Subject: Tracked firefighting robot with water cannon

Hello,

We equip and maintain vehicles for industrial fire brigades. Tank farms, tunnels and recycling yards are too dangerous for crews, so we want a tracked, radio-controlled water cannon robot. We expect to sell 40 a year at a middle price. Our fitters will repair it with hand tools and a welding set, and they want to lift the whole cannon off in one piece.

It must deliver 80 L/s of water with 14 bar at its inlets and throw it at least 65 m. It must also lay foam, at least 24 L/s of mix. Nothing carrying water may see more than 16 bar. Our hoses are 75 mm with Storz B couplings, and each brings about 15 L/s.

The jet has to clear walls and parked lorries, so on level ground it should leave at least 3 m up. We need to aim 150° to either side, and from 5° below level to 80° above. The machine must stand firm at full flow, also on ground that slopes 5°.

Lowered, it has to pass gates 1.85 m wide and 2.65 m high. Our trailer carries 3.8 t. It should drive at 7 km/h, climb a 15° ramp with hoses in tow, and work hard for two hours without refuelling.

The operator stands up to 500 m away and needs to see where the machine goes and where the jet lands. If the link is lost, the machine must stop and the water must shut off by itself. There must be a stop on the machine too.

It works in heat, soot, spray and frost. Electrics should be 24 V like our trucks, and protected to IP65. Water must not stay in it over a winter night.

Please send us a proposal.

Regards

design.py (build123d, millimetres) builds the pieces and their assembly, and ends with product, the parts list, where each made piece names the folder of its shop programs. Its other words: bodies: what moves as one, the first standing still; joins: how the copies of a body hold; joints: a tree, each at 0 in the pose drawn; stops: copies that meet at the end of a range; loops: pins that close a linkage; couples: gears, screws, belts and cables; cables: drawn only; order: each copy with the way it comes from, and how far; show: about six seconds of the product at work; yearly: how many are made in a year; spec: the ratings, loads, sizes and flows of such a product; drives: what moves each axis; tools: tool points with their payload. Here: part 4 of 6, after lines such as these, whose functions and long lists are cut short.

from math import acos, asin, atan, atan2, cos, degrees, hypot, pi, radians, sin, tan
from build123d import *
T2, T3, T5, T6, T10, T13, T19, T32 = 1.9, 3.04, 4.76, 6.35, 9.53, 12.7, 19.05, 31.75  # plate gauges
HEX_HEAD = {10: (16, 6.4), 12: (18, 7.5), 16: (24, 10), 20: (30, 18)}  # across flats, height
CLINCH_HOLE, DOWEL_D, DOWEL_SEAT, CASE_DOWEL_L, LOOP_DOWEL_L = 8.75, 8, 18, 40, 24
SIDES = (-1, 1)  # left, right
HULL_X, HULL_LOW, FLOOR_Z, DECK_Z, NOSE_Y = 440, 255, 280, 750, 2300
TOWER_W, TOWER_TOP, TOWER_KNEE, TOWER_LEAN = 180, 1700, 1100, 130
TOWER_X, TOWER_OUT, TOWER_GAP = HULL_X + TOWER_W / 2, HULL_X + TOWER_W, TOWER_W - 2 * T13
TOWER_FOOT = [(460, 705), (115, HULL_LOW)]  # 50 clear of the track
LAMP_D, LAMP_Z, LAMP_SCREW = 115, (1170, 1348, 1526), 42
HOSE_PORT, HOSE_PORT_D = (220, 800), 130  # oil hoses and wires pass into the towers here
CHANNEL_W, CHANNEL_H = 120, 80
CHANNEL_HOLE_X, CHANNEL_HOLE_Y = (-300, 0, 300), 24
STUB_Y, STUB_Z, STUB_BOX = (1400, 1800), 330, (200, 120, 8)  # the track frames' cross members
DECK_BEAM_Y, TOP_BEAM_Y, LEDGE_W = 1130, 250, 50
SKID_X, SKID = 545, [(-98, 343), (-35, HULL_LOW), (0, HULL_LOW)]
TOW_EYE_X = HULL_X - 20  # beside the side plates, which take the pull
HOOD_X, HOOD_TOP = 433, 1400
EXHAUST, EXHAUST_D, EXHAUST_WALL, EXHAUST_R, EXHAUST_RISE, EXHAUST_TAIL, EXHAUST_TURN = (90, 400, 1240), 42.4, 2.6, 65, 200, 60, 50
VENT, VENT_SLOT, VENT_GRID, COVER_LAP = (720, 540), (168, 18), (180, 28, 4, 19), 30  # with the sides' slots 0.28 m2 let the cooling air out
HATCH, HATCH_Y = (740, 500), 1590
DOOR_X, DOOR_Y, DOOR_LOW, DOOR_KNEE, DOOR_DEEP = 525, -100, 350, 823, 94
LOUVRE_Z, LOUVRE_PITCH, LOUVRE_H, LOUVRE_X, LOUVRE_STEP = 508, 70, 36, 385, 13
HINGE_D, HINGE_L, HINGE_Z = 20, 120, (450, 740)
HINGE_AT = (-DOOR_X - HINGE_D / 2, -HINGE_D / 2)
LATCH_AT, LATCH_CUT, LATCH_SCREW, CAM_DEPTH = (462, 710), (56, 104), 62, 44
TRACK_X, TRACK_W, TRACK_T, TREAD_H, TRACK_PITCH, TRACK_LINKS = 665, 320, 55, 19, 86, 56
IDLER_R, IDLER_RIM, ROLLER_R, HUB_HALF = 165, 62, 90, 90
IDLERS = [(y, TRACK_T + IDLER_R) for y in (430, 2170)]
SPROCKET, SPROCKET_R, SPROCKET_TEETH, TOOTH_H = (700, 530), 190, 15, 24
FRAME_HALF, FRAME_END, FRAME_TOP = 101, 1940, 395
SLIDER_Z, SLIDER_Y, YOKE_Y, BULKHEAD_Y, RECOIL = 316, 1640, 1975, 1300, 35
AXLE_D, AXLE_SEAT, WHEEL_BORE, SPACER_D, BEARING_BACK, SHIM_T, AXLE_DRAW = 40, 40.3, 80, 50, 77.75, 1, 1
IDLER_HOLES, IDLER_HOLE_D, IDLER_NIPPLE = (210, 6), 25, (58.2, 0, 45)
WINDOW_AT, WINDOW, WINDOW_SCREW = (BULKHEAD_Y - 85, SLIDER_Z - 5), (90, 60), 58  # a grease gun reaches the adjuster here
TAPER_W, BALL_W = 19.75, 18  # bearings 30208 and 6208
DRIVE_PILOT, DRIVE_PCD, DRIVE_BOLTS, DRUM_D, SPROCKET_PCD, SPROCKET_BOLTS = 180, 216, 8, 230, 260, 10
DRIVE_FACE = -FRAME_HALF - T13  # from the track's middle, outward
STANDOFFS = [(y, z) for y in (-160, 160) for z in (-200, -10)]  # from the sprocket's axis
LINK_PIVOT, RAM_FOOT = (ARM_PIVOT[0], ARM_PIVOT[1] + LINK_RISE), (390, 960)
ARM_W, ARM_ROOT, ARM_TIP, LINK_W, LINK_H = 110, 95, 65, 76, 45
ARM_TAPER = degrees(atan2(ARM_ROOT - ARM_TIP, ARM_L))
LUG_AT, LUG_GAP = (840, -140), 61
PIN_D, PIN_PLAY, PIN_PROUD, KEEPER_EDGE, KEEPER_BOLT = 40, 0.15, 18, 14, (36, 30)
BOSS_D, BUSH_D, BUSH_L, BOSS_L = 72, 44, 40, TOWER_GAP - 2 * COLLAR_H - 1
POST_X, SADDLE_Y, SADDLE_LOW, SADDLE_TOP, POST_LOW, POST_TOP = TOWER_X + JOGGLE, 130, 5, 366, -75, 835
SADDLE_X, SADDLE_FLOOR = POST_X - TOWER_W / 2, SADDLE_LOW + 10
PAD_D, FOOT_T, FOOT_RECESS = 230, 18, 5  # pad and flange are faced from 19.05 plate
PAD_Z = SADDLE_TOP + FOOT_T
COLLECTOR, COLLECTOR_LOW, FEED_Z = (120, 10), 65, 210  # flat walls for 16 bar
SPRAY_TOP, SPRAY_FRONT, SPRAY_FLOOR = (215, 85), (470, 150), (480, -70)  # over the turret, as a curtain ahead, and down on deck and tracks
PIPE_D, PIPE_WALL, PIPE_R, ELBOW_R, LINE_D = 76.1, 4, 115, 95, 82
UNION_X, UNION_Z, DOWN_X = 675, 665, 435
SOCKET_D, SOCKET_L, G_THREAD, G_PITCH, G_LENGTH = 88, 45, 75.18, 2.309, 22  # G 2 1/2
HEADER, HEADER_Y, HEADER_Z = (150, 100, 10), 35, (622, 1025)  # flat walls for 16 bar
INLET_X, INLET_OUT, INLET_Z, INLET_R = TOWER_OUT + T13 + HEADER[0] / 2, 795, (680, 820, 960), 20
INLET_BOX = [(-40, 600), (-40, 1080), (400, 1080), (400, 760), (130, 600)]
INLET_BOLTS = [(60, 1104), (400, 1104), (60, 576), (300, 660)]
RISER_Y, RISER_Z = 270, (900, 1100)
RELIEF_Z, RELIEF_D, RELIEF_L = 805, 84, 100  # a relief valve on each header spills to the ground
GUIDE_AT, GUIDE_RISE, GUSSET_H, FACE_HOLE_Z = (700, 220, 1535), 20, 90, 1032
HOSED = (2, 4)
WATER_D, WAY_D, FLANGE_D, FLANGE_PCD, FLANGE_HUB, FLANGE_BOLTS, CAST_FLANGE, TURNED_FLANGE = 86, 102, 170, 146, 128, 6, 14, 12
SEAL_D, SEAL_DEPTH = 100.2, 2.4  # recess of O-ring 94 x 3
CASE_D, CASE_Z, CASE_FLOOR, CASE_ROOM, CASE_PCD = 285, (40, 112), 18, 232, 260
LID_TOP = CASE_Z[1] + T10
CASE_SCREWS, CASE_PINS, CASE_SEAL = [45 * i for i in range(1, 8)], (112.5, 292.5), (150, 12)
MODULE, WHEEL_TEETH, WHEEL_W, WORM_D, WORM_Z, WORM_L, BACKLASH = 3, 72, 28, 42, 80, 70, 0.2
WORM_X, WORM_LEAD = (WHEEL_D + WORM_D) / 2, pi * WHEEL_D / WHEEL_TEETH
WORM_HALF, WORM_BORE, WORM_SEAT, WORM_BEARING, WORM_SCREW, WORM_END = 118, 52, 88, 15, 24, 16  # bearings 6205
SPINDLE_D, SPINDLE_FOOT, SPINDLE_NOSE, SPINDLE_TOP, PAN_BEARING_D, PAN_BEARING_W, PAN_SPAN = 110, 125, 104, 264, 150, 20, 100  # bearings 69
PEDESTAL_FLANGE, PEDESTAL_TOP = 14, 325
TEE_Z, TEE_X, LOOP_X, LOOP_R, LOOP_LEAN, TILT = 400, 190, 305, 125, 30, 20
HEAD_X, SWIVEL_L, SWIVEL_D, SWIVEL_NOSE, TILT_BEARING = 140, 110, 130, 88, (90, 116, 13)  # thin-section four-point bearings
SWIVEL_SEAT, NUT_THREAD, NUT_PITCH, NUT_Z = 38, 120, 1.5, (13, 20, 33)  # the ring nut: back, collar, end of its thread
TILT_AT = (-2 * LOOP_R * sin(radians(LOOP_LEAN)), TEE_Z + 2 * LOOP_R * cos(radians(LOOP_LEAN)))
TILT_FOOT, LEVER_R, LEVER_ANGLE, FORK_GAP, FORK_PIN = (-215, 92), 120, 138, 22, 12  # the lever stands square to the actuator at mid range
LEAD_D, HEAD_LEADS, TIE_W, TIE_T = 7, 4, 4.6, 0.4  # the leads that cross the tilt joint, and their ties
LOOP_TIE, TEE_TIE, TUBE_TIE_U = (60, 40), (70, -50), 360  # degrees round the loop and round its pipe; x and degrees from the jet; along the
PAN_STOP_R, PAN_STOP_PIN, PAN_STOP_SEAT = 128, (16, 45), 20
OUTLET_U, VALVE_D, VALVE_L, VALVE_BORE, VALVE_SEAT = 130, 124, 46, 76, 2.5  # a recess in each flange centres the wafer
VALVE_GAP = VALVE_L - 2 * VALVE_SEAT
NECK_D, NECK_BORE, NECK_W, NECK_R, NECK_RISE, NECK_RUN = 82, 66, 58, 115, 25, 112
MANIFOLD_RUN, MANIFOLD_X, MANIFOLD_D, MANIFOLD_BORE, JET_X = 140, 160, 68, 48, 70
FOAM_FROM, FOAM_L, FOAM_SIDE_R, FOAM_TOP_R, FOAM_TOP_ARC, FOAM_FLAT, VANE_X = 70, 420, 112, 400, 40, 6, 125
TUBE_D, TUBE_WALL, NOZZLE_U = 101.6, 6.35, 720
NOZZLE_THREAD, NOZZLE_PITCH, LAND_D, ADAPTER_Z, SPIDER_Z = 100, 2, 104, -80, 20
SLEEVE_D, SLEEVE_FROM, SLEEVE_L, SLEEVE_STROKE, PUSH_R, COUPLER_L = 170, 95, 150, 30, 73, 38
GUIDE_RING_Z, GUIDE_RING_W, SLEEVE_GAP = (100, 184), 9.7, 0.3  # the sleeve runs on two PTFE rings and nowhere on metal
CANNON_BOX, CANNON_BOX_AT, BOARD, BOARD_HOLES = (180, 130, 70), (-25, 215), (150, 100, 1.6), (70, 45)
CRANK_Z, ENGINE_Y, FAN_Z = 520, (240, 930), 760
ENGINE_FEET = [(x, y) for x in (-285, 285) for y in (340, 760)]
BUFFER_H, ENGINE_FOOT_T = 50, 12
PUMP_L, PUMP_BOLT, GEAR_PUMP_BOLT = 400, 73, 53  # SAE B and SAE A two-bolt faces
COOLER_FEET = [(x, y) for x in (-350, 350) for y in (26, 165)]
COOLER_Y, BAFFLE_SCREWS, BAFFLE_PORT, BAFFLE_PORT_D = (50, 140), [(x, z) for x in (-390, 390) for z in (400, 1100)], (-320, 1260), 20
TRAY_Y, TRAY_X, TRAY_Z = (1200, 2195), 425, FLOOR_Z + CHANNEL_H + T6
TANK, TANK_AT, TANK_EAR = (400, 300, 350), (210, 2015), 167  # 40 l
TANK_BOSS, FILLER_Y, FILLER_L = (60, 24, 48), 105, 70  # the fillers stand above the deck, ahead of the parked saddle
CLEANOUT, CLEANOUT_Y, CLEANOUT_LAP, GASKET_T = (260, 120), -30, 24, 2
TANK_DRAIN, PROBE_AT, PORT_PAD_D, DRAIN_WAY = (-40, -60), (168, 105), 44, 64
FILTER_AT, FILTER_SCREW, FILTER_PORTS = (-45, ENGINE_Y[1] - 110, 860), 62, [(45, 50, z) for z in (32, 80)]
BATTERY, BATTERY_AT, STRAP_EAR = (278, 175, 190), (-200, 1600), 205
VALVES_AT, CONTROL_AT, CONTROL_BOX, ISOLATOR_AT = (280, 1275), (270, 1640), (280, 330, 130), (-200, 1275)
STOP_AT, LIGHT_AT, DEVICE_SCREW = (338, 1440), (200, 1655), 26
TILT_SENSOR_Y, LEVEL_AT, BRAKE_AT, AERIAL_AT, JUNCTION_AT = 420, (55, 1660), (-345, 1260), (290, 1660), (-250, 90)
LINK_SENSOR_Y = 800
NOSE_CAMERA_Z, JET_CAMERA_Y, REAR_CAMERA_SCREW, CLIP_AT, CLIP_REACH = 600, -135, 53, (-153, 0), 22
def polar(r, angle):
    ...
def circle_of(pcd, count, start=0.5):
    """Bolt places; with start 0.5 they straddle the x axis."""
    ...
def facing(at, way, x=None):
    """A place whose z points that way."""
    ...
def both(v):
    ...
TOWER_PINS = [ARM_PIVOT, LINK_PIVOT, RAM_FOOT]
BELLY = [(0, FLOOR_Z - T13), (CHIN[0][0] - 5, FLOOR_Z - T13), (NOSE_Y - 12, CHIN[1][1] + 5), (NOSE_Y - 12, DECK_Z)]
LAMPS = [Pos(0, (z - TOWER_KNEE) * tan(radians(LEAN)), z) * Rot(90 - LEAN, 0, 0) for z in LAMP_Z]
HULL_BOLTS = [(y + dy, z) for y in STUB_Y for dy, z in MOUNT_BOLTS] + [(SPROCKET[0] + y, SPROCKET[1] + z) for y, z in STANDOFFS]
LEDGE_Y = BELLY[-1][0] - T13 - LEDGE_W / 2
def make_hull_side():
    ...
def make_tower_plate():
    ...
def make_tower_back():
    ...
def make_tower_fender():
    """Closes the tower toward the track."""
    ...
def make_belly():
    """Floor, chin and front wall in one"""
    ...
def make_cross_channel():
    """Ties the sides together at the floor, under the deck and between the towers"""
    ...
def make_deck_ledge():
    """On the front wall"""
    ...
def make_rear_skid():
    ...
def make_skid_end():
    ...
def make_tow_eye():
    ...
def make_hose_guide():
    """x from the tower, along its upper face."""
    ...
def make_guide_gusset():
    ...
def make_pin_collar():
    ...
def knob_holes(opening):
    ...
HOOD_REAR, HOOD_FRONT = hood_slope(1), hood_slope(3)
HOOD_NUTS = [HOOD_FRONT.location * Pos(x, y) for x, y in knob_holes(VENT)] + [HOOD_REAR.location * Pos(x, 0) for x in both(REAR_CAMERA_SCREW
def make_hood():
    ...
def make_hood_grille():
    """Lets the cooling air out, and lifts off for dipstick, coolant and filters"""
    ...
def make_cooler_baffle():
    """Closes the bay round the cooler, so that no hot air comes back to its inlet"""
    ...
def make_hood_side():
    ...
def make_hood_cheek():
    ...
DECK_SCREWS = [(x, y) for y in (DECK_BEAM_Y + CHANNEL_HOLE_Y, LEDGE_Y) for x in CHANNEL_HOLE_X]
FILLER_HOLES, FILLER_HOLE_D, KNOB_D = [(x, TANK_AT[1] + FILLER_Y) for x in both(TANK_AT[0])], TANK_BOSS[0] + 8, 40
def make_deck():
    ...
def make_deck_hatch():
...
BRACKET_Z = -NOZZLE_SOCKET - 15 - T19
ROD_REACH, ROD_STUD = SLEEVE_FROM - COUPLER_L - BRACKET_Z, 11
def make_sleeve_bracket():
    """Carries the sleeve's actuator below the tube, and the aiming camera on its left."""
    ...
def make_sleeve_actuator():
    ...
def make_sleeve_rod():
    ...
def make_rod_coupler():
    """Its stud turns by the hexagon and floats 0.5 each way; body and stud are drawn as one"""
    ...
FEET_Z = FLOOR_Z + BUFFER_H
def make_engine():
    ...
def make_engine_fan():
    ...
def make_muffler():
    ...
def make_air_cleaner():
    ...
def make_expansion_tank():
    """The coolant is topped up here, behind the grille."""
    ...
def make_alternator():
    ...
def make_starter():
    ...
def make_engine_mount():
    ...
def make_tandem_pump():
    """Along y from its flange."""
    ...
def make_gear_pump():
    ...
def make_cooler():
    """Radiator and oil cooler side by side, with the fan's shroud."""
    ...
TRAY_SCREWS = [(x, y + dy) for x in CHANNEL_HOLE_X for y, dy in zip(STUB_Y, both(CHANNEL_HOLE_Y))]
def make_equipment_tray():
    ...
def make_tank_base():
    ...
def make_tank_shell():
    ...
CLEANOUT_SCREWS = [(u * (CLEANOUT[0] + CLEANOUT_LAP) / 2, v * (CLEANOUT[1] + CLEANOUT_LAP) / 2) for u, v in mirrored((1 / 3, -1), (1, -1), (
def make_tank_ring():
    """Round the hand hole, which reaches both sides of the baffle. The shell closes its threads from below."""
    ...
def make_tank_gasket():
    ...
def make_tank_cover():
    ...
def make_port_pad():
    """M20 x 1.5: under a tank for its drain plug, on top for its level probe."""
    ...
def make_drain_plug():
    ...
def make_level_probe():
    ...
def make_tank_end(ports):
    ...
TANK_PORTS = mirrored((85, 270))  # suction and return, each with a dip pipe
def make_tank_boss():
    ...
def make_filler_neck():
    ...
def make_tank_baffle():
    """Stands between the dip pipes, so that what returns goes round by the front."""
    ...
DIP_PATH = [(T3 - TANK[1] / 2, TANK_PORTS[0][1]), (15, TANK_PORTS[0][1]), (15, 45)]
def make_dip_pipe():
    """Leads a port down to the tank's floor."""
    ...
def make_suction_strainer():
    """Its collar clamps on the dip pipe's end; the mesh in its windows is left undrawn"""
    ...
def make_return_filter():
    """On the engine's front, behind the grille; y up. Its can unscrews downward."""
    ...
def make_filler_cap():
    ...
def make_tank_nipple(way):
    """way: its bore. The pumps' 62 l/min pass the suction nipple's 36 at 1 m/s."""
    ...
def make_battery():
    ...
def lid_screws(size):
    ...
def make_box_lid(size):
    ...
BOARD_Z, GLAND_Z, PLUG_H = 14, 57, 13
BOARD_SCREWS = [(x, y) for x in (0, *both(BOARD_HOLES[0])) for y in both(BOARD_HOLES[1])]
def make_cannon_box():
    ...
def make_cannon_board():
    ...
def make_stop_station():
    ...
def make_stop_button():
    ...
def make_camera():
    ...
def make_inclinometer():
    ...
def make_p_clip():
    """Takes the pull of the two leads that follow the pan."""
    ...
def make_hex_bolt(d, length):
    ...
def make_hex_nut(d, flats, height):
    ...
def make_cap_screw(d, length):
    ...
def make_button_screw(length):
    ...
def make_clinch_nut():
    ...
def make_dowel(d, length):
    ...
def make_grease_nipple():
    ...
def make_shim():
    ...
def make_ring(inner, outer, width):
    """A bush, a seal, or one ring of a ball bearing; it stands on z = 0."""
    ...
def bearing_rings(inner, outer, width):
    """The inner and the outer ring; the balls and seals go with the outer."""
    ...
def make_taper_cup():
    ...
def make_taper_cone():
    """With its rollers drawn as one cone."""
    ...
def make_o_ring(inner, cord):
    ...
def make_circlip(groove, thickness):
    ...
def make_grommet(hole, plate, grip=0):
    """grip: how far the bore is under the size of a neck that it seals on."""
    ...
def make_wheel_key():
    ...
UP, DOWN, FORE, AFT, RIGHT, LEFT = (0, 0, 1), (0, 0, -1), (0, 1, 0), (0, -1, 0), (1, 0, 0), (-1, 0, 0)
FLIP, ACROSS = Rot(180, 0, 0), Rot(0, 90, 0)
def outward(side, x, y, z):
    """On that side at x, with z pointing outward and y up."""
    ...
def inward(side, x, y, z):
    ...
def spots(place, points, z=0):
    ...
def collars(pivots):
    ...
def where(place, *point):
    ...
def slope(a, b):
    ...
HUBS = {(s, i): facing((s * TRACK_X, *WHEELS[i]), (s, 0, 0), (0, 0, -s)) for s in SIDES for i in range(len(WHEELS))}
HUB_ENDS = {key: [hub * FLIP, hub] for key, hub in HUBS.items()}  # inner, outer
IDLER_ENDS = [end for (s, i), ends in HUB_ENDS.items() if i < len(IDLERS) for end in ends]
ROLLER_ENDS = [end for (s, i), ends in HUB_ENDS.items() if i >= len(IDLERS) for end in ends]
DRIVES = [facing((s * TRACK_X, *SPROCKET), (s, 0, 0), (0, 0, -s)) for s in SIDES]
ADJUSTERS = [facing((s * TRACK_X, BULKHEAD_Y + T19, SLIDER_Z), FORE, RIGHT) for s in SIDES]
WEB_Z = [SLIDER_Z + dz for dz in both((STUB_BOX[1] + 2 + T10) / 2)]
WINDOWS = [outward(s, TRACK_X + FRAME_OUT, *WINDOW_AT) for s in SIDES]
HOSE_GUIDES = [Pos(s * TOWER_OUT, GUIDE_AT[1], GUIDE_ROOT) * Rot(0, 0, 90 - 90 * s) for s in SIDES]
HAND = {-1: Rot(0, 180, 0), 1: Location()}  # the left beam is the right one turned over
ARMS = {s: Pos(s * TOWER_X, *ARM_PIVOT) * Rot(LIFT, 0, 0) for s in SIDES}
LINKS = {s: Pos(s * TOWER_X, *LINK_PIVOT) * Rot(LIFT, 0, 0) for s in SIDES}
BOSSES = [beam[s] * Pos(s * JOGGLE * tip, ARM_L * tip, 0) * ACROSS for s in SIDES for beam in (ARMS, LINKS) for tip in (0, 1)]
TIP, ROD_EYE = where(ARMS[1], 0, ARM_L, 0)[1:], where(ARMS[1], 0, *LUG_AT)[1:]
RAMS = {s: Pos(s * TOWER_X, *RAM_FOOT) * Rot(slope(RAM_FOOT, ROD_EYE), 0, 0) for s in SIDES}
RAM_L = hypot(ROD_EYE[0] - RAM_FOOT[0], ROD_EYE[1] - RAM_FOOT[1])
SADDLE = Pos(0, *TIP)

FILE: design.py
PIVOTS = [(TOWER_X, *pivot) for pivot in TOWER_PINS] + [(POST_X, TIP[0], TIP[1] + z) for _, z in POST_PINS]
PINS = [inward(s, HULL_X, y, z) if (y, z) == RAM_FOOT else outward(s, x + TOWER_W / 2, y, z) for s in SIDES for x, y, z in PIVOTS]
ROD_PINS = [ARMS[s] * outward(s, ROD_PIN_L / 2, *LUG_AT) for s in SIDES]
ARM_TOP = ARMS[-1] * Pos(0, 0, ARM_ROOT) * Rot(-ARM_TAPER, 0, 0) * Pos(0, 0, T10)
SENSOR = ARM_TOP * Pos(0, TILT_SENSOR_Y, 0) * Rot(0, 0, 90)
LINK_SENSOR = LINKS[1] * Pos(0, LINK_SENSOR_Y, LINK_H + T6) * Rot(0, 0, -90)
LEVEL, BRAKE = Pos(*LEVEL_AT, TRAY_Z) * Rot(0, 0, -90), Pos(*BRAKE_AT, TRAY_Z)

INLETS = [facing((s * INLET_X, HEADER_Y - HEADER[1] / 2, z), AFT, RIGHT) for s in SIDES for z in INLET_Z]
RISERS = [Pos(s * INLET_X, RISER_Y, RISER_Z[1]) for s in SIDES]
UNIONS = [SADDLE * facing((s * UNION_X, -ELBOW_R, UNION_Z), AFT, RIGHT) for s in SIDES]
RELIEFS = [Pos(s * INLET_X, HEADER_Y + HEADER[1] / 2 + ELBOW_R, RELIEF_Z - ELBOW_R) * FLIP for s in SIDES]
DRAINS = [SADDLE * Pos(0, 0, COLLECTOR_LOW - T10) * FLIP, *[Pos(s * INLET_X, HEADER_Y, HEADER_Z[0] - T13) * FLIP for s in SIDES]]  # collector, headers
ELBOWS = [SADDLE * facing((s * (UNION_X - ELBOW_R), 0, UNION_Z), (s, 0, 0), AFT) for s in SIDES] + [facing((s * INLET_X, HEADER_Y + HEADER[1] / 2, RELIEF_Z), FORE, DOWN) for s in SIDES]
STORZ = [inlet * Pos(0, 0, SOCKET_L) for inlet in INLETS]
INLET_FACES = [Pos(s * INLET_X, INLET_BOX[0][0] + T3 / 2, 0) * Rot(0, 0, 90 - 90 * s) for s in SIDES]
*DISTRIBUTORS, GAUGE = (SADDLE * facing((s * COLLECTOR[0] / 2, 0, z), (s, 0, 0), UP) for s, z in COLLECTOR_PORTS)
SPRAYS = [SADDLE * place for s in SIDES for place in (Pos(s * SPRAY_TOP[0], SPRAY_TOP[1], SADDLE_TOP), facing((s * SPRAY_FRONT[0], SADDLE_Y, SPRAY_FRONT[1]), FORE, LEFT),
                                                      Pos(s * SPRAY_FLOOR[0], SPRAY_FLOOR[1], SADDLE_FLOOR) * FLIP)]

CANNON = SADDLE * Pos(0, 0, PAD_Z)
WORM = CANNON * facing((WORM_X, 0, WORM_Z), FORE, LEFT)
WORM_ENDS = [WORM * FLIP, WORM]  # rear, front
PAN_MOTOR = CANNON * Pos(WORM_X, WORM_HALF, WORM_Z)
DRIVER = CANNON * Pos(*CANNON_BOX_AT, LID_TOP)

P_CLIP = CANNON * Pos(*CLIP_AT, LID_TOP)
LOWER_TEE = CANNON * Pos(0, 0, TEE_Z) * Rot(90, 0, 0)
LOOPS = [CANNON * Pos(0, 0, TEE_Z) * Rot(90 + LOOP_LEAN, 0, 0) * HAND[s] for s in SIDES]
HOUSINGS = [loop * LOOP_MOUTHS[1].location * Pos(0, 0, SWIVEL_L) * FLIP for loop in LOOPS]
HEAD = CANNON * Pos(0, *TILT_AT) * Rot(TILT, 0, 0)
SPIGOTS = [HEAD * face.location for face in UPPER_TEE_MOUTHS[:2]]
LEVER = HEAD * Rot(LEVER_ANGLE, 0, 0)
TILT_PINS = [where(CANNON, 0, *TILT_FOOT)[1:], where(LEVER, 0, LEVER_R, 0)[1:]]
TILTER = Pos(0, *TILT_PINS[0]) * Rot(slope(*TILT_PINS), 0, 0)
TILTER_L = hypot(TILT_PINS[1][0] - TILT_PINS[0][0], TILT_PINS[1][1] - TILT_PINS[0][1])
JET = HEAD * facing((0, 0, 0), FORE, UP)
NECK = HEAD * facing((0, 0, NECK_W), RIGHT, FORE)
VALVES = [place * Pos(0, 0, -VALVE_SEAT) for place in (JET * Pos(0, 0, OUTLET_U), NECK * NECK_MOUTH.location * Rot(0, 0, -90))]  # water, foam
FOAM = HEAD * Pos(0, NECK_END.X, NECK_W + NECK_END.Y) * Pos(0, *polar(VALVE_GAP + MANIFOLD_RUN, NECK_RISE))
MANIFOLD = FOAM * Rot(NECK_RISE, 0, 0)
NOZZLE = JET * Pos(0, 0, NOZZLE_U)
PUSHER = NOZZLE * Pos(-PUSH_R, 0, BRACKET_Z)
LOOP_WAY = [LOOPS[0] * Pos(LOOP_X, LOOP_R) * Rot(0, 0, LOOP_TIE[0] * i / 2) * facing((LOOP_R, 0, 0), FORE, UP) * Rot(0, 0, -LOOP_TIE[1]) for i in range(-2, 3)]  # z along the pipe, x toward the leads
TEE_WAY = HEAD * facing((-TEE_TIE[0], 0, 0), RIGHT, FORE) * Rot(0, 0, TEE_TIE[1])
TUBE_WAY = JET * Pos(0, 0, TUBE_TIE_U) * Rot(0, 0, -120)

LATCH = facing((LATCH_AT[0], DOOR_Y, LATCH_AT[1]), AFT, RIGHT)
PUMP = Pos(0, ENGINE_Y[1], CRANK_Z)
TANKS = [Pos(s * TANK_AT[0], TANK_AT[1], TRAY_Z + T6) for s in SIDES]  # oil, fuel
FILLERS = [tank * Pos(0, FILLER_Y, TANK[2]) for tank in TANKS]
CLEANOUTS = [tank * Pos(0, CLEANOUT_Y, TANK[2]) for tank in TANKS]
PORT_PADS = [tank * place for tank in TANKS for place in (Pos(*TANK_DRAIN, -T6) * FLIP, Pos(*PROBE_AT, TANK[2]))]
PLUGS, PROBES = ([pad * Pos(0, 0, T13) for pad in PORT_PADS[i::2]] for i in (0, 1))
FILTER = facing(FILTER_AT, FORE, LEFT)
TANK_OUTLETS = [tank * facing((x, -TANK[1] / 2, z), AFT, RIGHT) for tank in TANKS for x, z in TANK_PORTS]
NIPPLES = [outlet * Pos(0, 0, TANK_BOSS[1]) for outlet in TANK_OUTLETS]
BATTERY_BAY = Pos(*BATTERY_AT, TRAY_Z) * Rot(0, 0, -90)
BATTERIES = [BATTERY_BAY * Rot(0, 0, turn) * Pos(0, BATTERY[1] / 2, 0) for turn in (180, 0)]
CONTROL = Pos(*CONTROL_AT, TRAY_Z)
ISOLATOR = Pos(*ISOLATOR_AT, TRAY_Z)
STATIONS = [facing((s * TOWER_OUT, *STOP_AT), (s, 0, 0), UP) for s in SIDES]
LIGHTS = [inward(s, HULL_X, *LIGHT_AT) for s in SIDES]
CAMERAS = [facing((0, BELLY[-1][0], NOSE_CAMERA_Z), FORE, LEFT), NOZZLE * Pos(0, JET_CAMERA_Y, BRACKET_Z + T19)]
AERIAL, JUNCTION = inward(-1, HULL_X, *AERIAL_AT), SADDLE * facing((JUNCTION_AT[0], SADDLE_Y, JUNCTION_AT[1]), FORE, LEFT)
DECK_HATCH = Pos(0, HATCH_Y, DECK_Z + T6)
TAIL_LAMPS = [Pos(s * TOWER_X, 0, 0) * lamp for s in SIDES for lamp in LAMPS]
DEVICES = [(ISOLATOR, DEVICE_SCREW + 20), *[(station, DEVICE_SCREW + 20) for station in STATIONS], *[(light, DEVICE_SCREW) for light in LIGHTS], *[(camera, DEVICE_SCREW + 14) for camera in CAMERAS], (AERIAL, DEVICE_SCREW),
           (JUNCTION, DEVICE_SCREW + 44), (SENSOR, DEVICE_SCREW + 14), (LEVEL, DEVICE_SCREW + 14), (LINK_SENSOR, DEVICE_SCREW + 14), (BRAKE, DEVICE_SCREW + 20), (HOOD_REAR.location, REAR_CAMERA_SCREW), (FILTER, FILTER_SCREW)]
CHANNELS = [Pos(0, y, FLOOR_Z + CHANNEL_H) for y in STUB_Y] + [Pos(0, DECK_BEAM_Y, DECK_Z), Pos(0, TOP_BEAM_Y, HOOD_TOP - T3)]

if __name__ == "__main__":
    hull_side, tower_plate, tower_back, tower_fender, channel, collar = make_hull_side(), make_tower_plate(), make_tower_back(), make_tower_fender(), make_cross_channel(), make_pin_collar()
    skid_end, tow_eye, hose_guide, hood_side, hood_cheek, blade, lamp = make_skid_end(), make_tow_eye(), make_hose_guide(), make_hood_side(), make_hood_cheek(), make_louvre_blade(), make_tail_lamp()
    hinge_foot, hinge_top = make_hinge_half(False), make_hinge_half(True)
    track, frame_plate, frame_web, bulkhead, motor_plate, stub, stub_plate = make_track(), make_frame_plate(), make_frame_web(), make_frame_bulkhead(), make_motor_plate(), make_cross_stub(), make_stub_plate()
    slider, bridge, yoke_cheek, adjuster, adjuster_rod = make_yoke_slider(), make_yoke_bridge(), make_yoke_cheek(), make_adjuster_cylinder(), make_adjuster_rod()
    idler, roller, axle, spacer, sprocket, motor, drum = make_idler(), make_roller(), make_axle(), make_axle_spacer(), make_sprocket(), make_travel_motor(), make_travel_drum()
    cup, cone, hub_seal, roller_rings = make_taper_cup(), make_taper_cone(), make_ring(SPACER_D, WHEEL_BORE, 10), bearing_rings(AXLE_D, WHEEL_BORE, BALL_W)
    arm_side, arm_chord, link_side, link_chord, lug, boss, bush = make_arm_side(), make_arm_chord(), make_link_side(), make_link_chord(), make_ram_lug(), make_pivot_boss(), make_ring(PIN_D, BUSH_D, BUSH_L)
    pivot_pin, rod_pin, keeper, barrel, ram_rod = make_pivot_pin(), make_rod_pin(), make_pin_keeper(), make_ram_barrel(), make_ram_rod()
    post_inner, post_outer, post_web, feed_pipe, elbow, socket, fitting = make_post_inner(), make_post_outer(), make_post_web(), make_feed_pipe(), make_weld_elbow(), make_threaded_socket(), make_line_fitting()
    header, header_cap, riser, inlet_plate, inlet_face = make_inlet_header(), make_header_cap(), make_riser_pipe(), make_inlet_plate(), make_inlet_face()
    coupling, capped, hose_end, header_floor, drain_valve = make_storz_coupling(), make_capped_coupling(), make_hose_end(), make_header_floor(), make_drain_valve()
    pan_rings, worm_rings, tilt_rings = bearing_rings(SPINDLE_D, PAN_BEARING_D, PAN_BEARING_W), bearing_rings(25, WORM_BORE, WORM_BEARING), bearing_rings(*TILT_BEARING)
    loop, spigot, housing, lever, clevis, e_clip = make_loop(), make_swivel_spigot(), make_swivel_housing(), make_tilt_lever(), make_clevis_pin(), make_e_clip()
    face_seal, swivel_seal, swivel_nut, swivel_clip = make_o_ring(94, 3), make_o_ring(SPIGOT_GROOVES[0][0], 3), make_swivel_nut(), make_circlip(SPIGOT_GROOVES[1][0], 3)
    valve, disc, stream_vane, manifold_end, foam_jet, stay = make_valve_body(), make_valve_disc(), make_stream_vane(), make_manifold_end(), make_foam_jet(), make_barrel_stay()
    mount, tank_base, tank_shell, tank_front, tank_back, tank_boss = make_engine_mount(), make_tank_base(), make_tank_shell(), make_tank_end(False), make_tank_end(True), make_tank_boss()
    filler_cap, nipple, battery, camera, dip_pipe = make_filler_cap(), make_tank_nipple(6), make_battery(), make_camera(), make_dip_pipe()
    harness_guide, hull_grommet = make_harness_guide(), make_grommet(HOSE_PORT_D, T13)
    frame_tie, standoff, axle_washer, shim, inlet_bar, spray_nozzle, distributor = make_frame_tie(), make_motor_standoff(), make_axle_washer(), make_shim(), make_inlet_bar(), make_spray_nozzle(), make_spray_distributor()
    star_knob, clinch_nut, filler_neck, filler_grommet, tank_baffle, tank_screw = make_star_knob(), make_clinch_nut(), make_filler_neck(), make_grommet(FILLER_HOLE_D, T6, 2), make_tank_baffle(), make_button_screw(12)
    case_dowel, loop_dowel, pan_seal, inclinometer = make_dowel(DOWEL_D, CASE_DOWEL_L), make_dowel(DOWEL_D, LOOP_DOWEL_L), make_o_ring(SPINDLE_GROOVES[1][0], 3), make_inclinometer()
    m12x50, m12x35, m12x25, m10x20, m20_nut = make_hex_bolt(12, 50), make_hex_bolt(12, 35), make_hex_bolt(12, 25), make_hex_bolt(10, 20), make_hex_nut(20, *HEX_HEAD[20])
    m8x70, m8x40, m8x25, m6x50, m6x16, m4x12 = (make_cap_screw(*size) for size in ((8, 70), (8, 40), (8, 25), (6, 50), (6, 16), (4, 12)))
    button, short_button, strap_screw, m6_nut, m16x30, m16x35 = make_button_screw(16), make_button_screw(10), make_button_screw(20), make_hex_nut(6, 10, 5.2), make_hex_bolt(16, 30), make_hex_bolt(16, 35)
    gusset, track_slide, adjuster_cover, relief_valve, grease_nipple, guide_ring = make_guide_gusset(), make_track_slide(), make_adjuster_cover(), make_relief_valve(), make_grease_nipple(), make_guide_ring()
    axle_sleeve, axle_seal, m16x40, loop_tie, stop_station, stop_button = make_axle_sleeve(), make_o_ring(AXLE_D, 2), make_hex_bolt(16, 40), make_cable_tie(WAY_D, HEAD_LEADS), make_stop_station(), make_stop_button()
    tank_ring, tank_gasket, tank_cover, port_pad, drain_plug, probe, strainer = make_tank_ring(), make_tank_gasket(), make_tank_cover(), make_port_pad(), make_drain_plug(), make_level_probe(), make_suction_strainer()

    assembly = Compound(children=[
        Location() * make_belly(),  # Belly-1
        *[Pos(s * (HULL_X + T13 / 2), 0, 0) * hull_side for s in SIDES],  # Hull side
        *[place * channel for place in CHANNELS],  # Cross channel
        Pos(0, LEDGE_Y, DECK_Z) * make_deck_ledge(),  # Deck ledge-1
        *[Pos(s * TOWER_X, 0, 0) * tower_back for s in SIDES],  # Tower back
        *[Pos(s * TOWER_X, *TOWER_FOOT[1]) * Rot(slope(*TOWER_FOOT[::-1]), 0, 0) * Pos(0, 0, 8) * tower_fender for s in SIDES],  # Tower fender
        *[Pos(s * (TOWER_OUT - T13 / 2), 0, 0) * tower_plate for s in SIDES],  # Tower plate
        *[place * collar for place in collars(PIVOTS[:3])],  # Pin collar
        *[place * collar for place in collars(PIVOTS[3:])],  # Post collar
        Location() * make_rear_skid(),  # Rear skid-1
        *[Pos(s * (SKID_X + T6 / 2), 0, 0) * skid_end for s in SIDES],  # Skid end
        *[Pos(s * TOW_EYE_X, BELLY[-1][0], NOSE_CAMERA_Z) * tow_eye for s in SIDES],  # Tow eye
        *[place * Rot(0, -GUIDE_RISE, 0) * hose_guide for place in HOSE_GUIDES],  # Hose guide
        *[place * gusset for place in HOSE_GUIDES],  # Guide gusset
        Pos(LATCH_AT[0] + 10, 0, LATCH_AT[1] - 54) * make_latch_strike(),  # Latch strike-1
        Pos(DOOR_X, 0, 0) * make_door_buffer(),  # Door buffer-1
        *[outward(s, HULL_X + T13 / 2, *HOSE_PORT) * hull_grommet for s in SIDES],  # Hull grommet
        *[Pos(*HINGE_AT, z) * hinge_foot for z in HINGE_Z],  # Hinge foot
        *[Pos(*HINGE_AT, z) * hinge_top for z in HINGE_Z],  # Hinge top
        Location() * make_door(),  # Door-1
        *[face.location * Pos(0, v - LOUVRE_H / 2, T3) * blade for face, v, _ in LOUVRES],  # Louvre blade
        LATCH * make_latch_cup(),  # Latch cup-1
        LATCH * make_latch_handle(),  # Latch handle-1
        *[place * m6x16 for place in spots(LATCH, [(0, v) for v in both(LATCH_SCREW)], 5)],  # Latch screw
        *[place * FLIP * m6_nut for place in spots(LATCH, [(0, v) for v in both(LATCH_SCREW)], -T3)],  # Latch nut
        Location() * make_hood(),  # Hood-1
        *[Pos(s * (HOOD_X + T3 / 2), 0, 0) * hood_side for s in SIDES],  # Hood side
        *[Pos(s * (HOOD_X + T3 / 2), 0, 0) * hood_cheek for s in SIDES],  # Hood cheek
        *[Pos(x, y, z) * short_button for y, z in ((TOP_BEAM_Y + CHANNEL_HOLE_Y, HOOD_TOP), (DECK_BEAM_Y - CHANNEL_HOLE_Y, DECK_Z + T3)) for x in CHANNEL_HOLE_X],  # Hood screw
        *[place * Pos(0, 0, -T3) * FLIP * clinch_nut for place in HOOD_NUTS],  # Hood nut
        HOOD_FRONT.location * make_hood_grille(),  # Hood grille-1
        Pos(0, 0, DECK_Z) * make_deck(),  # Deck-1
        *[Pos(x, y, DECK_Z + T6) * button for x, y in DECK_SCREWS],  # Deck screw
        DECK_HATCH * make_deck_hatch(),  # Deck hatch-1
        *[place * star_knob for place in spots(HOOD_FRONT.location, knob_holes(VENT), T3) + spots(DECK_HATCH, knob_holes(HATCH), T6)],  # Star knob
        *[Pos(x, y, DECK_Z + T6 / 2) * filler_grommet for x, y in FILLER_HOLES],  # Filler grommet
        Pos(*ISOLATOR_AT, DECK_Z + T6 / 2) * make_grommet(KNOB_D + 8, T6, 1),  # Isolator grommet-1
        *[place * lamp for place in TAIL_LAMPS],  # Tail lamp
        *[screw * m6x16 for place in TAIL_LAMPS for screw in spots(place, [(x, 0) for x in both(LAMP_SCREW)], 9)],  # Lamp screw

        *[Pos(s * TRACK_X, 0, 0) * track for s in SIDES],  # Track
        *[Pos(s * (TRACK_X + end * (FRAME_HALF + T13 / 2)), 0, 0) * frame_plate for s in SIDES for end in SIDES],  # Frame plate
        *[Pos(s * TRACK_X, 0, z) * frame_web for s in SIDES for z in WEB_Z],  # Frame web
        *[Pos(s * TRACK_X, 0, 0) * track_slide for s in SIDES],  # Track slide
        *[place * adjuster_cover for place in WINDOWS],  # Adjuster cover
        *[place * Pos(x, 0, T3) * tank_screw for place in WINDOWS for x in both(WINDOW_SCREW)],  # Adjuster cover screw
        *[Pos(s * TRACK_X, 0, WEB_Z[0]) * frame_tie for s in SIDES],  # Frame tie
        *[Pos(s * TRACK_X, BULKHEAD_Y, SLIDER_Z) * bulkhead for s in SIDES],  # Frame bulkhead
        *[Pos(s * (TRACK_X + DRIVE_FACE - T19 / 2), *SPROCKET) * motor_plate for s in SIDES],  # Motor plate
        *[outward(s, HULL_X + T13, SPROCKET[0] + y, SPROCKET[1] + z) * standoff for s in SIDES for y, z in STANDOFFS],  # Motor standoff
        *[outward(s, HULL_X + T13 + T19, y, STUB_Z) * stub for s in SIDES for y in STUB_Y],  # Cross stub
        *[Pos(s * (HULL_X + T13 + T19 / 2), y, 0) * stub_plate for s in SIDES for y in STUB_Y],  # Stub plate
        *[inward(s, HULL_X, y, z) * m16x30 for s in SIDES for y, z in HULL_BOLTS],  # Mount bolt
        *[facing((s * TRACK_X, SLIDER_Y, SLIDER_Z), FORE, RIGHT) * slider for s in SIDES],  # Yoke slider
        *[Pos(s * TRACK_X, YOKE_Y, SLIDER_Z) * bridge for s in SIDES],  # Yoke bridge
        *[Pos(s * (TRACK_X + end * (FRAME_HALF + T13 / 2)), 0, 0) * yoke_cheek for s in SIDES for end in SIDES],  # Yoke cheek
        *[place * adjuster for place in ADJUSTERS],  # Adjuster cylinder
        *[place * adjuster_rod for place in ADJUSTERS],  # Adjuster rod
        *[place * Pos(0, 0, -T19) * FLIP * m20_nut for place in ADJUSTERS],  # Adjuster nut
        *[hub * idler for (s, i), hub in HUBS.items() if i < len(IDLERS)],  # Idler
        *[hub * roller for (s, i), hub in HUBS.items() if i >= len(IDLERS)],  # Roller
        *[hub * axle for hub in HUBS.values()],  # Axle
        *[end * spacer for ends in HUB_ENDS.values() for end in ends],  # Axle spacer
        *[end * Pos(0, 0, SPACER_GROOVE[1] + SPACER_GROOVE[2] / 2) * axle_seal for ends in HUB_ENDS.values() for end in ends],  # Axle seal
        *[hub * axle_sleeve for hub in HUBS.values()],  # Axle sleeve
        *[end * Pos(0, 0, SPACER_END) * shim for ends in HUB_ENDS.values() for end in ends],  # Axle shim
        *[end * Pos(0, 0, FRAME_OUT) * axle_washer for ends in HUB_ENDS.values() for end in ends],  # Axle washer
        *[end * Pos(0, 0, FRAME_OUT + T13) * m16x40 for ends in HUB_ENDS.values() for end in ends],  # Axle bolt
        *[end * Pos(0, 0, BEARING_BACK - TAPER_W) * cup for end in IDLER_ENDS],  # Idler bearing cup
        *[end * Pos(0, 0, BEARING_BACK - TAPER_W) * cone for end in IDLER_ENDS],  # Idler bearing cone
        *[end * Pos(0, 0, HUB_HALF - 11) * hub_seal for end in IDLER_ENDS],  # Idler seal
        *[hub * facing(IDLER_NIPPLE, RIGHT, UP) * grease_nipple for hub in IDLER_ENDS[1::2]],  # Idler nipple
        *[end * Pos(0, 0, BEARING_BACK - BALL_W) * roller_rings[0] for end in ROLLER_ENDS],  # Roller bearing inner
        *[end * Pos(0, 0, BEARING_BACK - BALL_W) * roller_rings[1] for end in ROLLER_ENDS],  # Roller bearing outer
        *[end * Pos(0, 0, HUB_HALF - 11) * hub_seal for end in ROLLER_ENDS],  # Roller seal
        *[place * motor for place in DRIVES],  # Travel motor
        *[place * drum for place in DRIVES],  # Travel drum
        *[bolt * FLIP * m12x35 for place in DRIVES for bolt in spots(place, circle_of(DRIVE_PCD, DRIVE_BOLTS), DRIVE_FACE - T19)],  # Drive bolt
        *[place * sprocket for place in DRIVES],  # Sprocket
        *[bolt * m12x50 for place in DRIVES for bolt in spots(place, circle_of(SPROCKET_PCD, SPROCKET_BOLTS), T32 / 2)],  # Sprocket bolt

        *[ARMS[s] * HAND[s] * Pos(x, 0, 0) * arm_side for s in SIDES for x in both((ARM_W - T10) / 2)],  # Arm side
        *[ARMS[s] * Pos(0, 0, up * ARM_ROOT) * Rot(-up * ARM_TAPER, 0, 0) * Pos(0, 0, up * T10 / 2) * HAND[s] * arm_chord for s in SIDES for up in SIDES],  # Arm chord
        *[ARMS[s] * Pos(x, *LUG_AT) * lug for s in SIDES for x in both((LUG_GAP + T19) / 2)],  # Ram lug
        *[ARM_TOP * Pos(-x, y, 0) * harness_guide for x, y in GUIDE_PLACES],  # Harness guide
        *[LINKS[s] * HAND[s] * Pos(x, 0, 0) * link_side for s in SIDES for x in both((LINK_W - T6) / 2)],  # Link side
        *[LINKS[s] * Pos(0, 0, z) * HAND[s] * link_chord for s in SIDES for z in both(LINK_H + T6 / 2)],  # Link chord
        *[place * boss for place in BOSSES],  # Pivot boss
        *[place * Pos(0, 0, z - BUSH_L / 2) * bush for place in BOSSES for z in both((BOSS_L - BUSH_L) / 2 - 1)],  # Pivot bush
        *[place * pivot_pin for place in PINS],  # Pivot pin
        *[place * rod_pin for place in ROD_PINS],  # Rod pin
        *[place * keeper for place in PINS + ROD_PINS],  # Pin keeper
        *[place * Pos(x, KEEPER_BOLT[1], T6) * m10x20 for place in PINS + ROD_PINS for x in both(KEEPER_BOLT[0])],  # Keeper bolt
        *[RAMS[s] * barrel for s in SIDES],  # Ram barrel
        *[RAMS[s] * Pos(0, RAM_L, 0) * ram_rod for s in SIDES],  # Ram rod

        SADDLE * make_saddle_top(),  # Saddle top-1
        SADDLE * Pos(0, T10 / 2 - SADDLE_Y, 0) * make_saddle_back(),  # Saddle back-1
        SADDLE * Pos(0, SADDLE_Y - T10 / 2, 0) * make_saddle_front(),  # Saddle front-1
        SADDLE * Pos(0, 0, SADDLE_FLOOR) * make_saddle_floor(),  # Saddle floor-1
        *[SADDLE * Pos(s * (SADDLE_X + T13 / 2), 0, 0) * post_inner for s in SIDES],  # Post inner
        *[SADDLE * Pos(s * (SADDLE_X + TOWER_W - T13 / 2), 0, 0) * post_outer for s in SIDES],  # Post outer
        *[SADDLE * Pos(s * POST_X, SADDLE_Y - T10 / 2, 0) * post_web for s in SIDES],  # Post web
        SADDLE * outward(-1, SADDLE_X + T13 / 2, *POST_PORT) * make_grommet(POST_PORT_D, T13),  # Post grommet-1
        SADDLE * Pos(*HARNESS_HOLE, SADDLE_TOP - T10 / 2) * make_grommet(HARNESS_HOLE_D, T10),  # Saddle grommet-1
        SADDLE * Pos(0, 0, SADDLE_TOP) * make_cannon_pad(),  # Cannon pad-1
        SADDLE * Pos(0, 0, SADDLE_TOP) * make_pan_stop(),  # Pan stop-1

        SADDLE * Pos(0, 0, COLLECTOR_LOW) * make_collector(),  # Collector-1
        SADDLE * Pos(0, 0, COLLECTOR_LOW - T10) * make_collector_cap(),  # Collector cap-1
        *[place * drain_valve for place in DRAINS],  # Drain valve
        *[place * distributor for place in DISTRIBUTORS],  # Spray distributor
        *[place * spray_nozzle for place in SPRAYS],  # Spray nozzle
        GAUGE * make_pressure_transmitter(),  # Pressure transmitter-1
        *[SADDLE * Rot(0, 0, 90 - 90 * s) * feed_pipe for s in SIDES],  # Feed pipe
        *[place * elbow for place in ELBOWS],  # Weld elbow
        *[place * socket for place in INLETS + RISERS + UNIONS + RELIEFS],  # Threaded socket
        *[place * Pos(0, 0, SOCKET_L) * relief_valve for place in RELIEFS],  # Relief valve
        *[place * Pos(0, 0, SOCKET_L) * fitting for place in RISERS + UNIONS],  # Line fitting
        *[Pos(s * INLET_X, HEADER_Y, 0) * header for s in SIDES],  # Inlet header
        *[Pos(s * INLET_X, HEADER_Y, HEADER_Z[1]) * header_cap for s in SIDES],  # Header cap
        *[Pos(s * INLET_X, HEADER_Y, HEADER_Z[0] - T13) * header_floor for s in SIDES],  # Header floor
        *[Pos(s * INLET_X, 0, 0) * riser for s in SIDES],  # Riser pipe
        *[Pos(s * (TOWER_OUT + T13 / 2), 0, 0) * inlet_plate for s in SIDES],  # Inlet plate
        Pos(-INLET_OUT, 0, 0) * make_inlet_cover(-1),  # Left inlet cover-1
        Pos(INLET_OUT, 0, 0) * make_inlet_cover(1),  # Right inlet cover-1
        *[place * inlet_face for place in INLET_FACES],  # Inlet face
        *[Pos(0, (T3 + T6) / 2, z) * place * turn * inlet_bar for place in INLET_FACES for (_, z), turn in zip(INLET_BOX, (Location(), FLIP))],  # Inlet bar
        *[facing((s * (INLET_X + x), INLET_BOX[0][0], z), AFT, RIGHT) * short_button for s in SIDES for x, z in FACE_SCREWS],  # Face screw
        *[outward(s, TOWER_OUT + T13, y, z) * m12x25 for s in SIDES for y, z in INLET_BOLTS],  # Inlet bolt
        *[place * capped for i, place in enumerate(STORZ) if i not in HOSED],  # Capped coupling
        *[STORZ[i] * coupling for i in HOSED],  # Storz coupling
        *[STORZ[i] * hose_end for i in HOSED],  # Hose end

        CANNON * make_foot_flange(),  # Foot flange-1
        CANNON * make_pan_spindle(),  # Pan spindle-1
        *[place * FLIP * m16x35 for place in spots(CANNON, FOOT_HOLES, -FOOT_T)],  # Foot bolt
        CANNON * Pos(SPINDLE_D / 2 - KEY_DEPTH, 0, KEY_Z) * make_wheel_key(),  # Wheel key-1
        CANNON * make_worm_wheel(),  # Worm wheel-1
        CANNON * make_wheel_hub(),  # Wheel hub-1
        *[place * m8x25 for place in spots(CANNON, RIM_HOLES, HUB_TOP)],  # Rim screw
        CANNON * Pos(*RIM_DOWEL, HUB_TOP - LOOP_DOWEL_L) * loop_dowel,  # Rim dowel-1
        *[CANNON * Pos(0, 0, z) * pan_rings[0] for z in (LID_TOP, UPPER_BEARING_TOP - PAN_BEARING_W)],  # Pan bearing inner
        *[CANNON * Pos(0, 0, z) * pan_rings[1] for z in (LID_TOP, UPPER_BEARING_TOP - PAN_BEARING_W)],  # Pan bearing outer
        CANNON * make_pan_spacer(),  # Pan spacer-1
        CANNON * Pos(0, 0, UPPER_BEARING_TOP + 0.05) * make_circlip(CLIP_GROOVE[0], 4),  # Circlip-1
        *[CANNON * Pos(0, 0, z + GLAND_W / 2) * pan_seal for z in PAN_SEAL_Z],  # Pan seal
        CANNON * make_gear_case(),  # Gear case-1
        CANNON * Pos(0, 0, CASE_Z[0] + CASE_FLOOR - CASE_SEAL[1]) * make_ring(SPINDLE_FOOT, *CASE_SEAL),  # Case seal-1
        CANNON * facing(GREASE_AT, RIGHT, UP) * make_grease_nipple(),  # Grease nipple-1
        CANNON * Pos(-PAN_STOP_R, 0, CASE_Z[0] + PAN_STOP_SEAT) * FLIP * make_dowel(*PAN_STOP_PIN),  # Pan stop pin-1
        *[place * case_dowel for place in spots(CANNON, CASE_DOWELS, CASE_Z[1] - DOWEL_SEAT)],  # Case dowel
        CANNON * Pos(0, 0, CASE_Z[1]) * make_case_lid(),  # Case lid-1
        WORM * make_worm(),  # Worm-1
        *[end * Pos(0, 0, WORM_SEAT) * worm_rings[0] for end in WORM_ENDS],  # Worm bearing inner
        *[end * Pos(0, 0, WORM_SEAT) * worm_rings[1] for end in WORM_ENDS],  # Worm bearing outer
        WORM_ENDS[0] * Pos(0, 0, WORM_HALF) * make_worm_cap(),  # Worm cap-1
        *[place * m6x16 for place in spots(WORM_ENDS[0], WORM_HOLES, WORM_HALF + 6) + spots(CANNON, BULGE_HOLES, LID_TOP)],  # Case screw
        P_CLIP * make_p_clip(),  # P-clip-1
        P_CLIP * Pos(0, 0, 2) * m6x16,  # Clip screw-1
        PAN_MOTOR * make_pan_motor(),  # Pan motor-1
        WORM * make_pan_motor_output(),  # Pan motor output-1
        *[place * m6x50 for place in spots(WORM, WORM_HOLES, WORM_HALF + PAN_GEARBOX)],  # Motor screw
        CANNON * make_pedestal(),  # Pedestal-1
        *[place * m8x40 for place in spots(CANNON, CASE_HOLES, LID_TOP + PEDESTAL_FLANGE)],  # Pedestal screw
        LOWER_TEE * make_lower_tee(),  # Lower tee-1
        *[place * loop for place in LOOPS],  # Loop
        *[pin_at * loop_dowel for place in LOOPS for pin_at in spots(place * LOOP_MOUTHS[0].location, LOOP_DOWELS, -LOOP_DOWEL_L / 2)],  # Loop dowel
        *[place * housing for place in HOUSINGS],  # Swivel housing
        *[place * spigot for place in SPIGOTS],  # Swivel spigot
        *[place * swivel_nut for place in HOUSINGS],  # Swivel nut
        *[place * Pos(0, 0, SEAT_END + 0.05) * swivel_clip for place in SPIGOTS],  # Swivel circlip
        *[place * Pos(0, 0, SWIVEL_SEAT) * tilt_rings[0] for place in SPIGOTS],  # Tilt bearing inner
        *[place * Pos(0, 0, SWIVEL_SEAT) * tilt_rings[1] for place in SPIGOTS],  # Tilt bearing outer
        *[place * Pos(0, 0, SWIVEL_SEAL_Z + GLAND_W / 2) * swivel_seal for place in SPIGOTS],  # Swivel seal
        *[place * Pos(0, 0, -SEAL_DEPTH / 2) * face_seal for place in (CANNON, *[LOWER_TEE * face.location for face in LOWER_TEE_MOUTHS], *[h * Pos(0, 0, SWIVEL_L) * FLIP for h in HOUSINGS], *SPIGOTS)],  # Flange seal
        *[screw * m8x25 for face, t in [*[(place * LOOP_MOUTHS[0].location * FLIP, CAST_FLANGE) for place in LOOPS], *[(h * Pos(0, 0, SWIVEL_L) * FLIP, TURNED_FLANGE) for h in HOUSINGS], *[(p, TURNED_FLANGE) for p in SPIGOTS]]
          for screw in spots(face, FLANGE_HOLES, t)],  # Flange screw
        HEAD * make_upper_tee(),  # Upper tee-1
        *[LEVER * Pos(x, 0, 0) * lever for x in both((FORK_GAP + T10) / 2)],  # Tilt lever
        TILTER * make_tilt_actuator(),  # Tilt actuator-1
        TILTER * Pos(0, TILTER_L, 0) * make_tilt_rod(),  # Tilt rod-1
        *[outward(1, EAR_X, *at) * clevis for at in TILT_PINS],  # Clevis pin
        *[outward(1, -EAR_X - 1.42, *at) * e_clip for at in TILT_PINS],  # E-clip
        *[place * loop_tie for place in (LOOP_WAY[0], LOOP_WAY[-1])],  # Loop tie
        TEE_WAY * make_cable_tie(RUN_D, HEAD_LEADS),  # Tee tie-1
        TUBE_WAY * make_cable_tie(TUBE_D, 1),  # Tube tie-1
        NECK * make_foam_neck(),  # Foam neck-1
        *[place * valve for place in VALVES],  # Valve body
        *[place * Pos(0, 0, VALVE_L / 2) * Rot(0, shut, 0) * disc for place, shut in zip(VALVES, (0, 90))],  # Valve disc
        *[screw * m8x70 for place in VALVES for screw in spots(place, FLANGE_HOLES, VALVE_L - VALVE_SEAT + CAST_FLANGE)],  # Valve screw
        MANIFOLD * make_foam_manifold(),  # Foam manifold-1
        *[MANIFOLD * outward(s, MANIFOLD_X, 0, 0) * manifold_end for s in SIDES],  # Manifold end
        *[FOAM * facing((x, 0, 0), FORE, UP) * foam_jet for x in both(JET_X)],  # Foam jet
        *[FOAM * Pos(x, 0, 0) * stay for x in both(VANE_X)],  # Barrel stay
        FOAM * make_barrel_vane(),  # Barrel vane-1
        FOAM * make_foam_barrel(),  # Foam barrel-1
        VALVES[0] * Pos(0, 0, VALVE_L - VALVE_SEAT) * make_outlet_flange(),  # Outlet flange-1
        JET * Pos(0, 0, TUBE_START) * make_outlet_tube(),  # Outlet tube-1
        *[NOZZLE * Pos(0, 0, ADAPTER_Z - VANE_L / 2 - 6) * turn * stream_vane for turn in (Location(), FLIP * Rot(0, 0, 90))],  # Stream vane
        NOZZLE * Pos(0, 0, BRACKET_Z) * make_sleeve_bracket(),  # Sleeve bracket-1
        NOZZLE * make_nozzle_adapter(),  # Nozzle adapter-1
        NOZZLE * Pos(0, 0, ADAPTER_GROOVE[1] + GLAND_W / 2) * make_o_ring(ADAPTER_GROOVE[0], 3),  # Adapter seal-1
        NOZZLE * Pos(0, 0, SPIDER_Z) * make_nozzle_spider(),  # Nozzle spider-1
        NOZZLE * Pos(0, 0, SPIDER_Z) * FLIP * make_hex_nut(12, 18, 10.8),  # Stem nut-1
        NOZZLE * make_nozzle_body(),  # Nozzle body-1
        NOZZLE * make_baffle_stem(),  # Baffle stem-1
        NOZZLE * make_nozzle_baffle(),  # Nozzle baffle-1
        NOZZLE * Pos(0, 0, NOZZLE_SEAL_Z + GLAND_W / 2) * make_o_ring(NOZZLE_GROOVES[0][0], 3),  # Sleeve seal-1
        *[NOZZLE * Pos(0, 0, z) * guide_ring for z in GUIDE_RING_Z],  # Guide ring
        NOZZLE * make_pattern_sleeve(),  # Pattern sleeve-1
        PUSHER * make_sleeve_actuator(),  # Sleeve actuator-1
        PUSHER * make_sleeve_rod(),  # Sleeve rod-1
        PUSHER * Pos(0, 0, ROD_REACH) * make_rod_coupler(),  # Rod coupler-1
        DRIVER * make_cannon_box(),  # Driver box-1
        DRIVER * Pos(0, 0, BOARD_Z) * make_cannon_board(),  # Driver board-1
        DRIVER * Pos(0, 0, CANNON_BOX[2]) * make_box_lid(CANNON_BOX),  # Driver lid-1
        *[place * m6x16 for place in spots(DRIVER, box_screws(CANNON_BOX), 4)],  # Driver box screw
        *[place * m4x12 for place in spots(DRIVER, BOARD_SCREWS, BOARD_Z + BOARD[2])],  # Board screw
        *[place * m4x12 for box, size in ((DRIVER, CANNON_BOX), (CONTROL, CONTROL_BOX)) for place in spots(box, lid_screws(size), size[2] + 4)],  # Lid screw

        *[Pos(x, y, FLOOR_Z) * mount for x, y in ENGINE_FEET],  # Engine mount
        Location() * make_engine(),  # Engine-1
        facing((0, ENGINE_Y[0] - 80, FAN_Z), FORE, RIGHT) * make_engine_fan(),  # Engine fan-1
        Location() * make_muffler(),  # Muffler-1
        Location() * make_air_cleaner(),  # Air cleaner-1
        Location() * make_expansion_tank(),  # Expansion tank-1
        Location() * make_alternator(),  # Alternator-1
        Location() * make_starter(),  # Starter-1
        Pos(*EXHAUST) * make_exhaust_pipe(),  # Exhaust pipe-1
        *[Pos(x, y, FEET_Z + ENGINE_FOOT_T) * m12x25 for x, y in ENGINE_FEET],  # Engine bolt
        PUMP * make_tandem_pump(),  # Tandem pump-1
        *[PUMP * facing((x, 18, 0), FORE, RIGHT) * m12x35 for x in both(PUMP_BOLT)],  # Pump bolt
        PUMP * Pos(0, PUMP_L, 0) * make_gear_pump(),  # Gear pump-1
        *[PUMP * facing((0, PUMP_L + 8, z), FORE, RIGHT) * m10x20 for z in both(GEAR_PUMP_BOLT)],  # Gear pump bolt
        Location() * make_cooler(),  # Cooler-1
        Pos(0, COOLER_Y[1], 0) * make_cooler_baffle(),  # Cooler baffle-1
        *[facing((x, COOLER_Y[1] + T3, z), FORE, RIGHT) * button for x, z in BAFFLE_SCREWS],  # Baffle screw
        facing((BAFFLE_PORT[0], COOLER_Y[1] + T3 / 2, BAFFLE_PORT[1]), FORE, RIGHT) * make_grommet(BAFFLE_PORT_D, T3),  # Baffle grommet-1
        *[Pos(x, y, FLOOR_Z + ENGINE_FOOT_T) * m12x25 for x, y in COOLER_FEET],  # Cooler bolt
        Pos(0, 0, TRAY_Z) * make_equipment_tray(),  # Equipment tray-1
        *[Pos(x, y, TRAY_Z) * button for x, y in TRAY_SCREWS],  # Tray screw
        *[tank * Pos(0, 0, -T6) * tank_base for tank in TANKS],  # Tank base
        *[tank * tank_shell for tank in TANKS],  # Tank shell
        *[tank * Pos(0, (TANK[1] - T3) / 2, 0) * tank_front for tank in TANKS],  # Tank front
        *[tank * Pos(0, (T3 - TANK[1]) / 2, 0) * tank_back for tank in TANKS],  # Tank back
        *[tank * tank_baffle for tank in TANKS],  # Tank baffle
        *[tank * Pos(x, 0, 0) * dip_pipe for tank in TANKS for x, _ in TANK_PORTS],  # Dip pipe
        *[tank * Pos(TANK_PORTS[0][0], *DIP_PATH[-1]) * strainer for tank in TANKS],  # Suction strainer
        *[place * tank_ring for place in CLEANOUTS],  # Tank ring
        *[place * Pos(0, 0, T10) * tank_gasket for place in CLEANOUTS],  # Tank gasket
        *[place * Pos(0, 0, T10 + GASKET_T) * tank_cover for place in CLEANOUTS],  # Tank cover
        *[screw * button for place in CLEANOUTS for screw in spots(place, CLEANOUT_SCREWS, T10 + GASKET_T + T6)],  # Tank cover screw
        *[place * port_pad for place in PORT_PADS],  # Port pad
        *[place * drain_plug for place in PLUGS],  # Drain plug
        *[place * probe for place in PROBES],  # Level probe
        FILTER * make_return_filter(),  # Return filter-1
        *[place * tank_boss for place in TANK_OUTLETS],  # Tank boss
        *[place * filler_neck for place in FILLERS],  # Filler neck
        *[place * Pos(0, 0, FILLER_L) * filler_cap for place in FILLERS],  # Filler cap
        NIPPLES[0] * make_tank_nipple(36),  # Suction nipple-1
        NIPPLES[1] * make_tank_nipple(18),  # Return nipple-1
        *[place * nipple for place in NIPPLES[2:]],  # Tank nipple
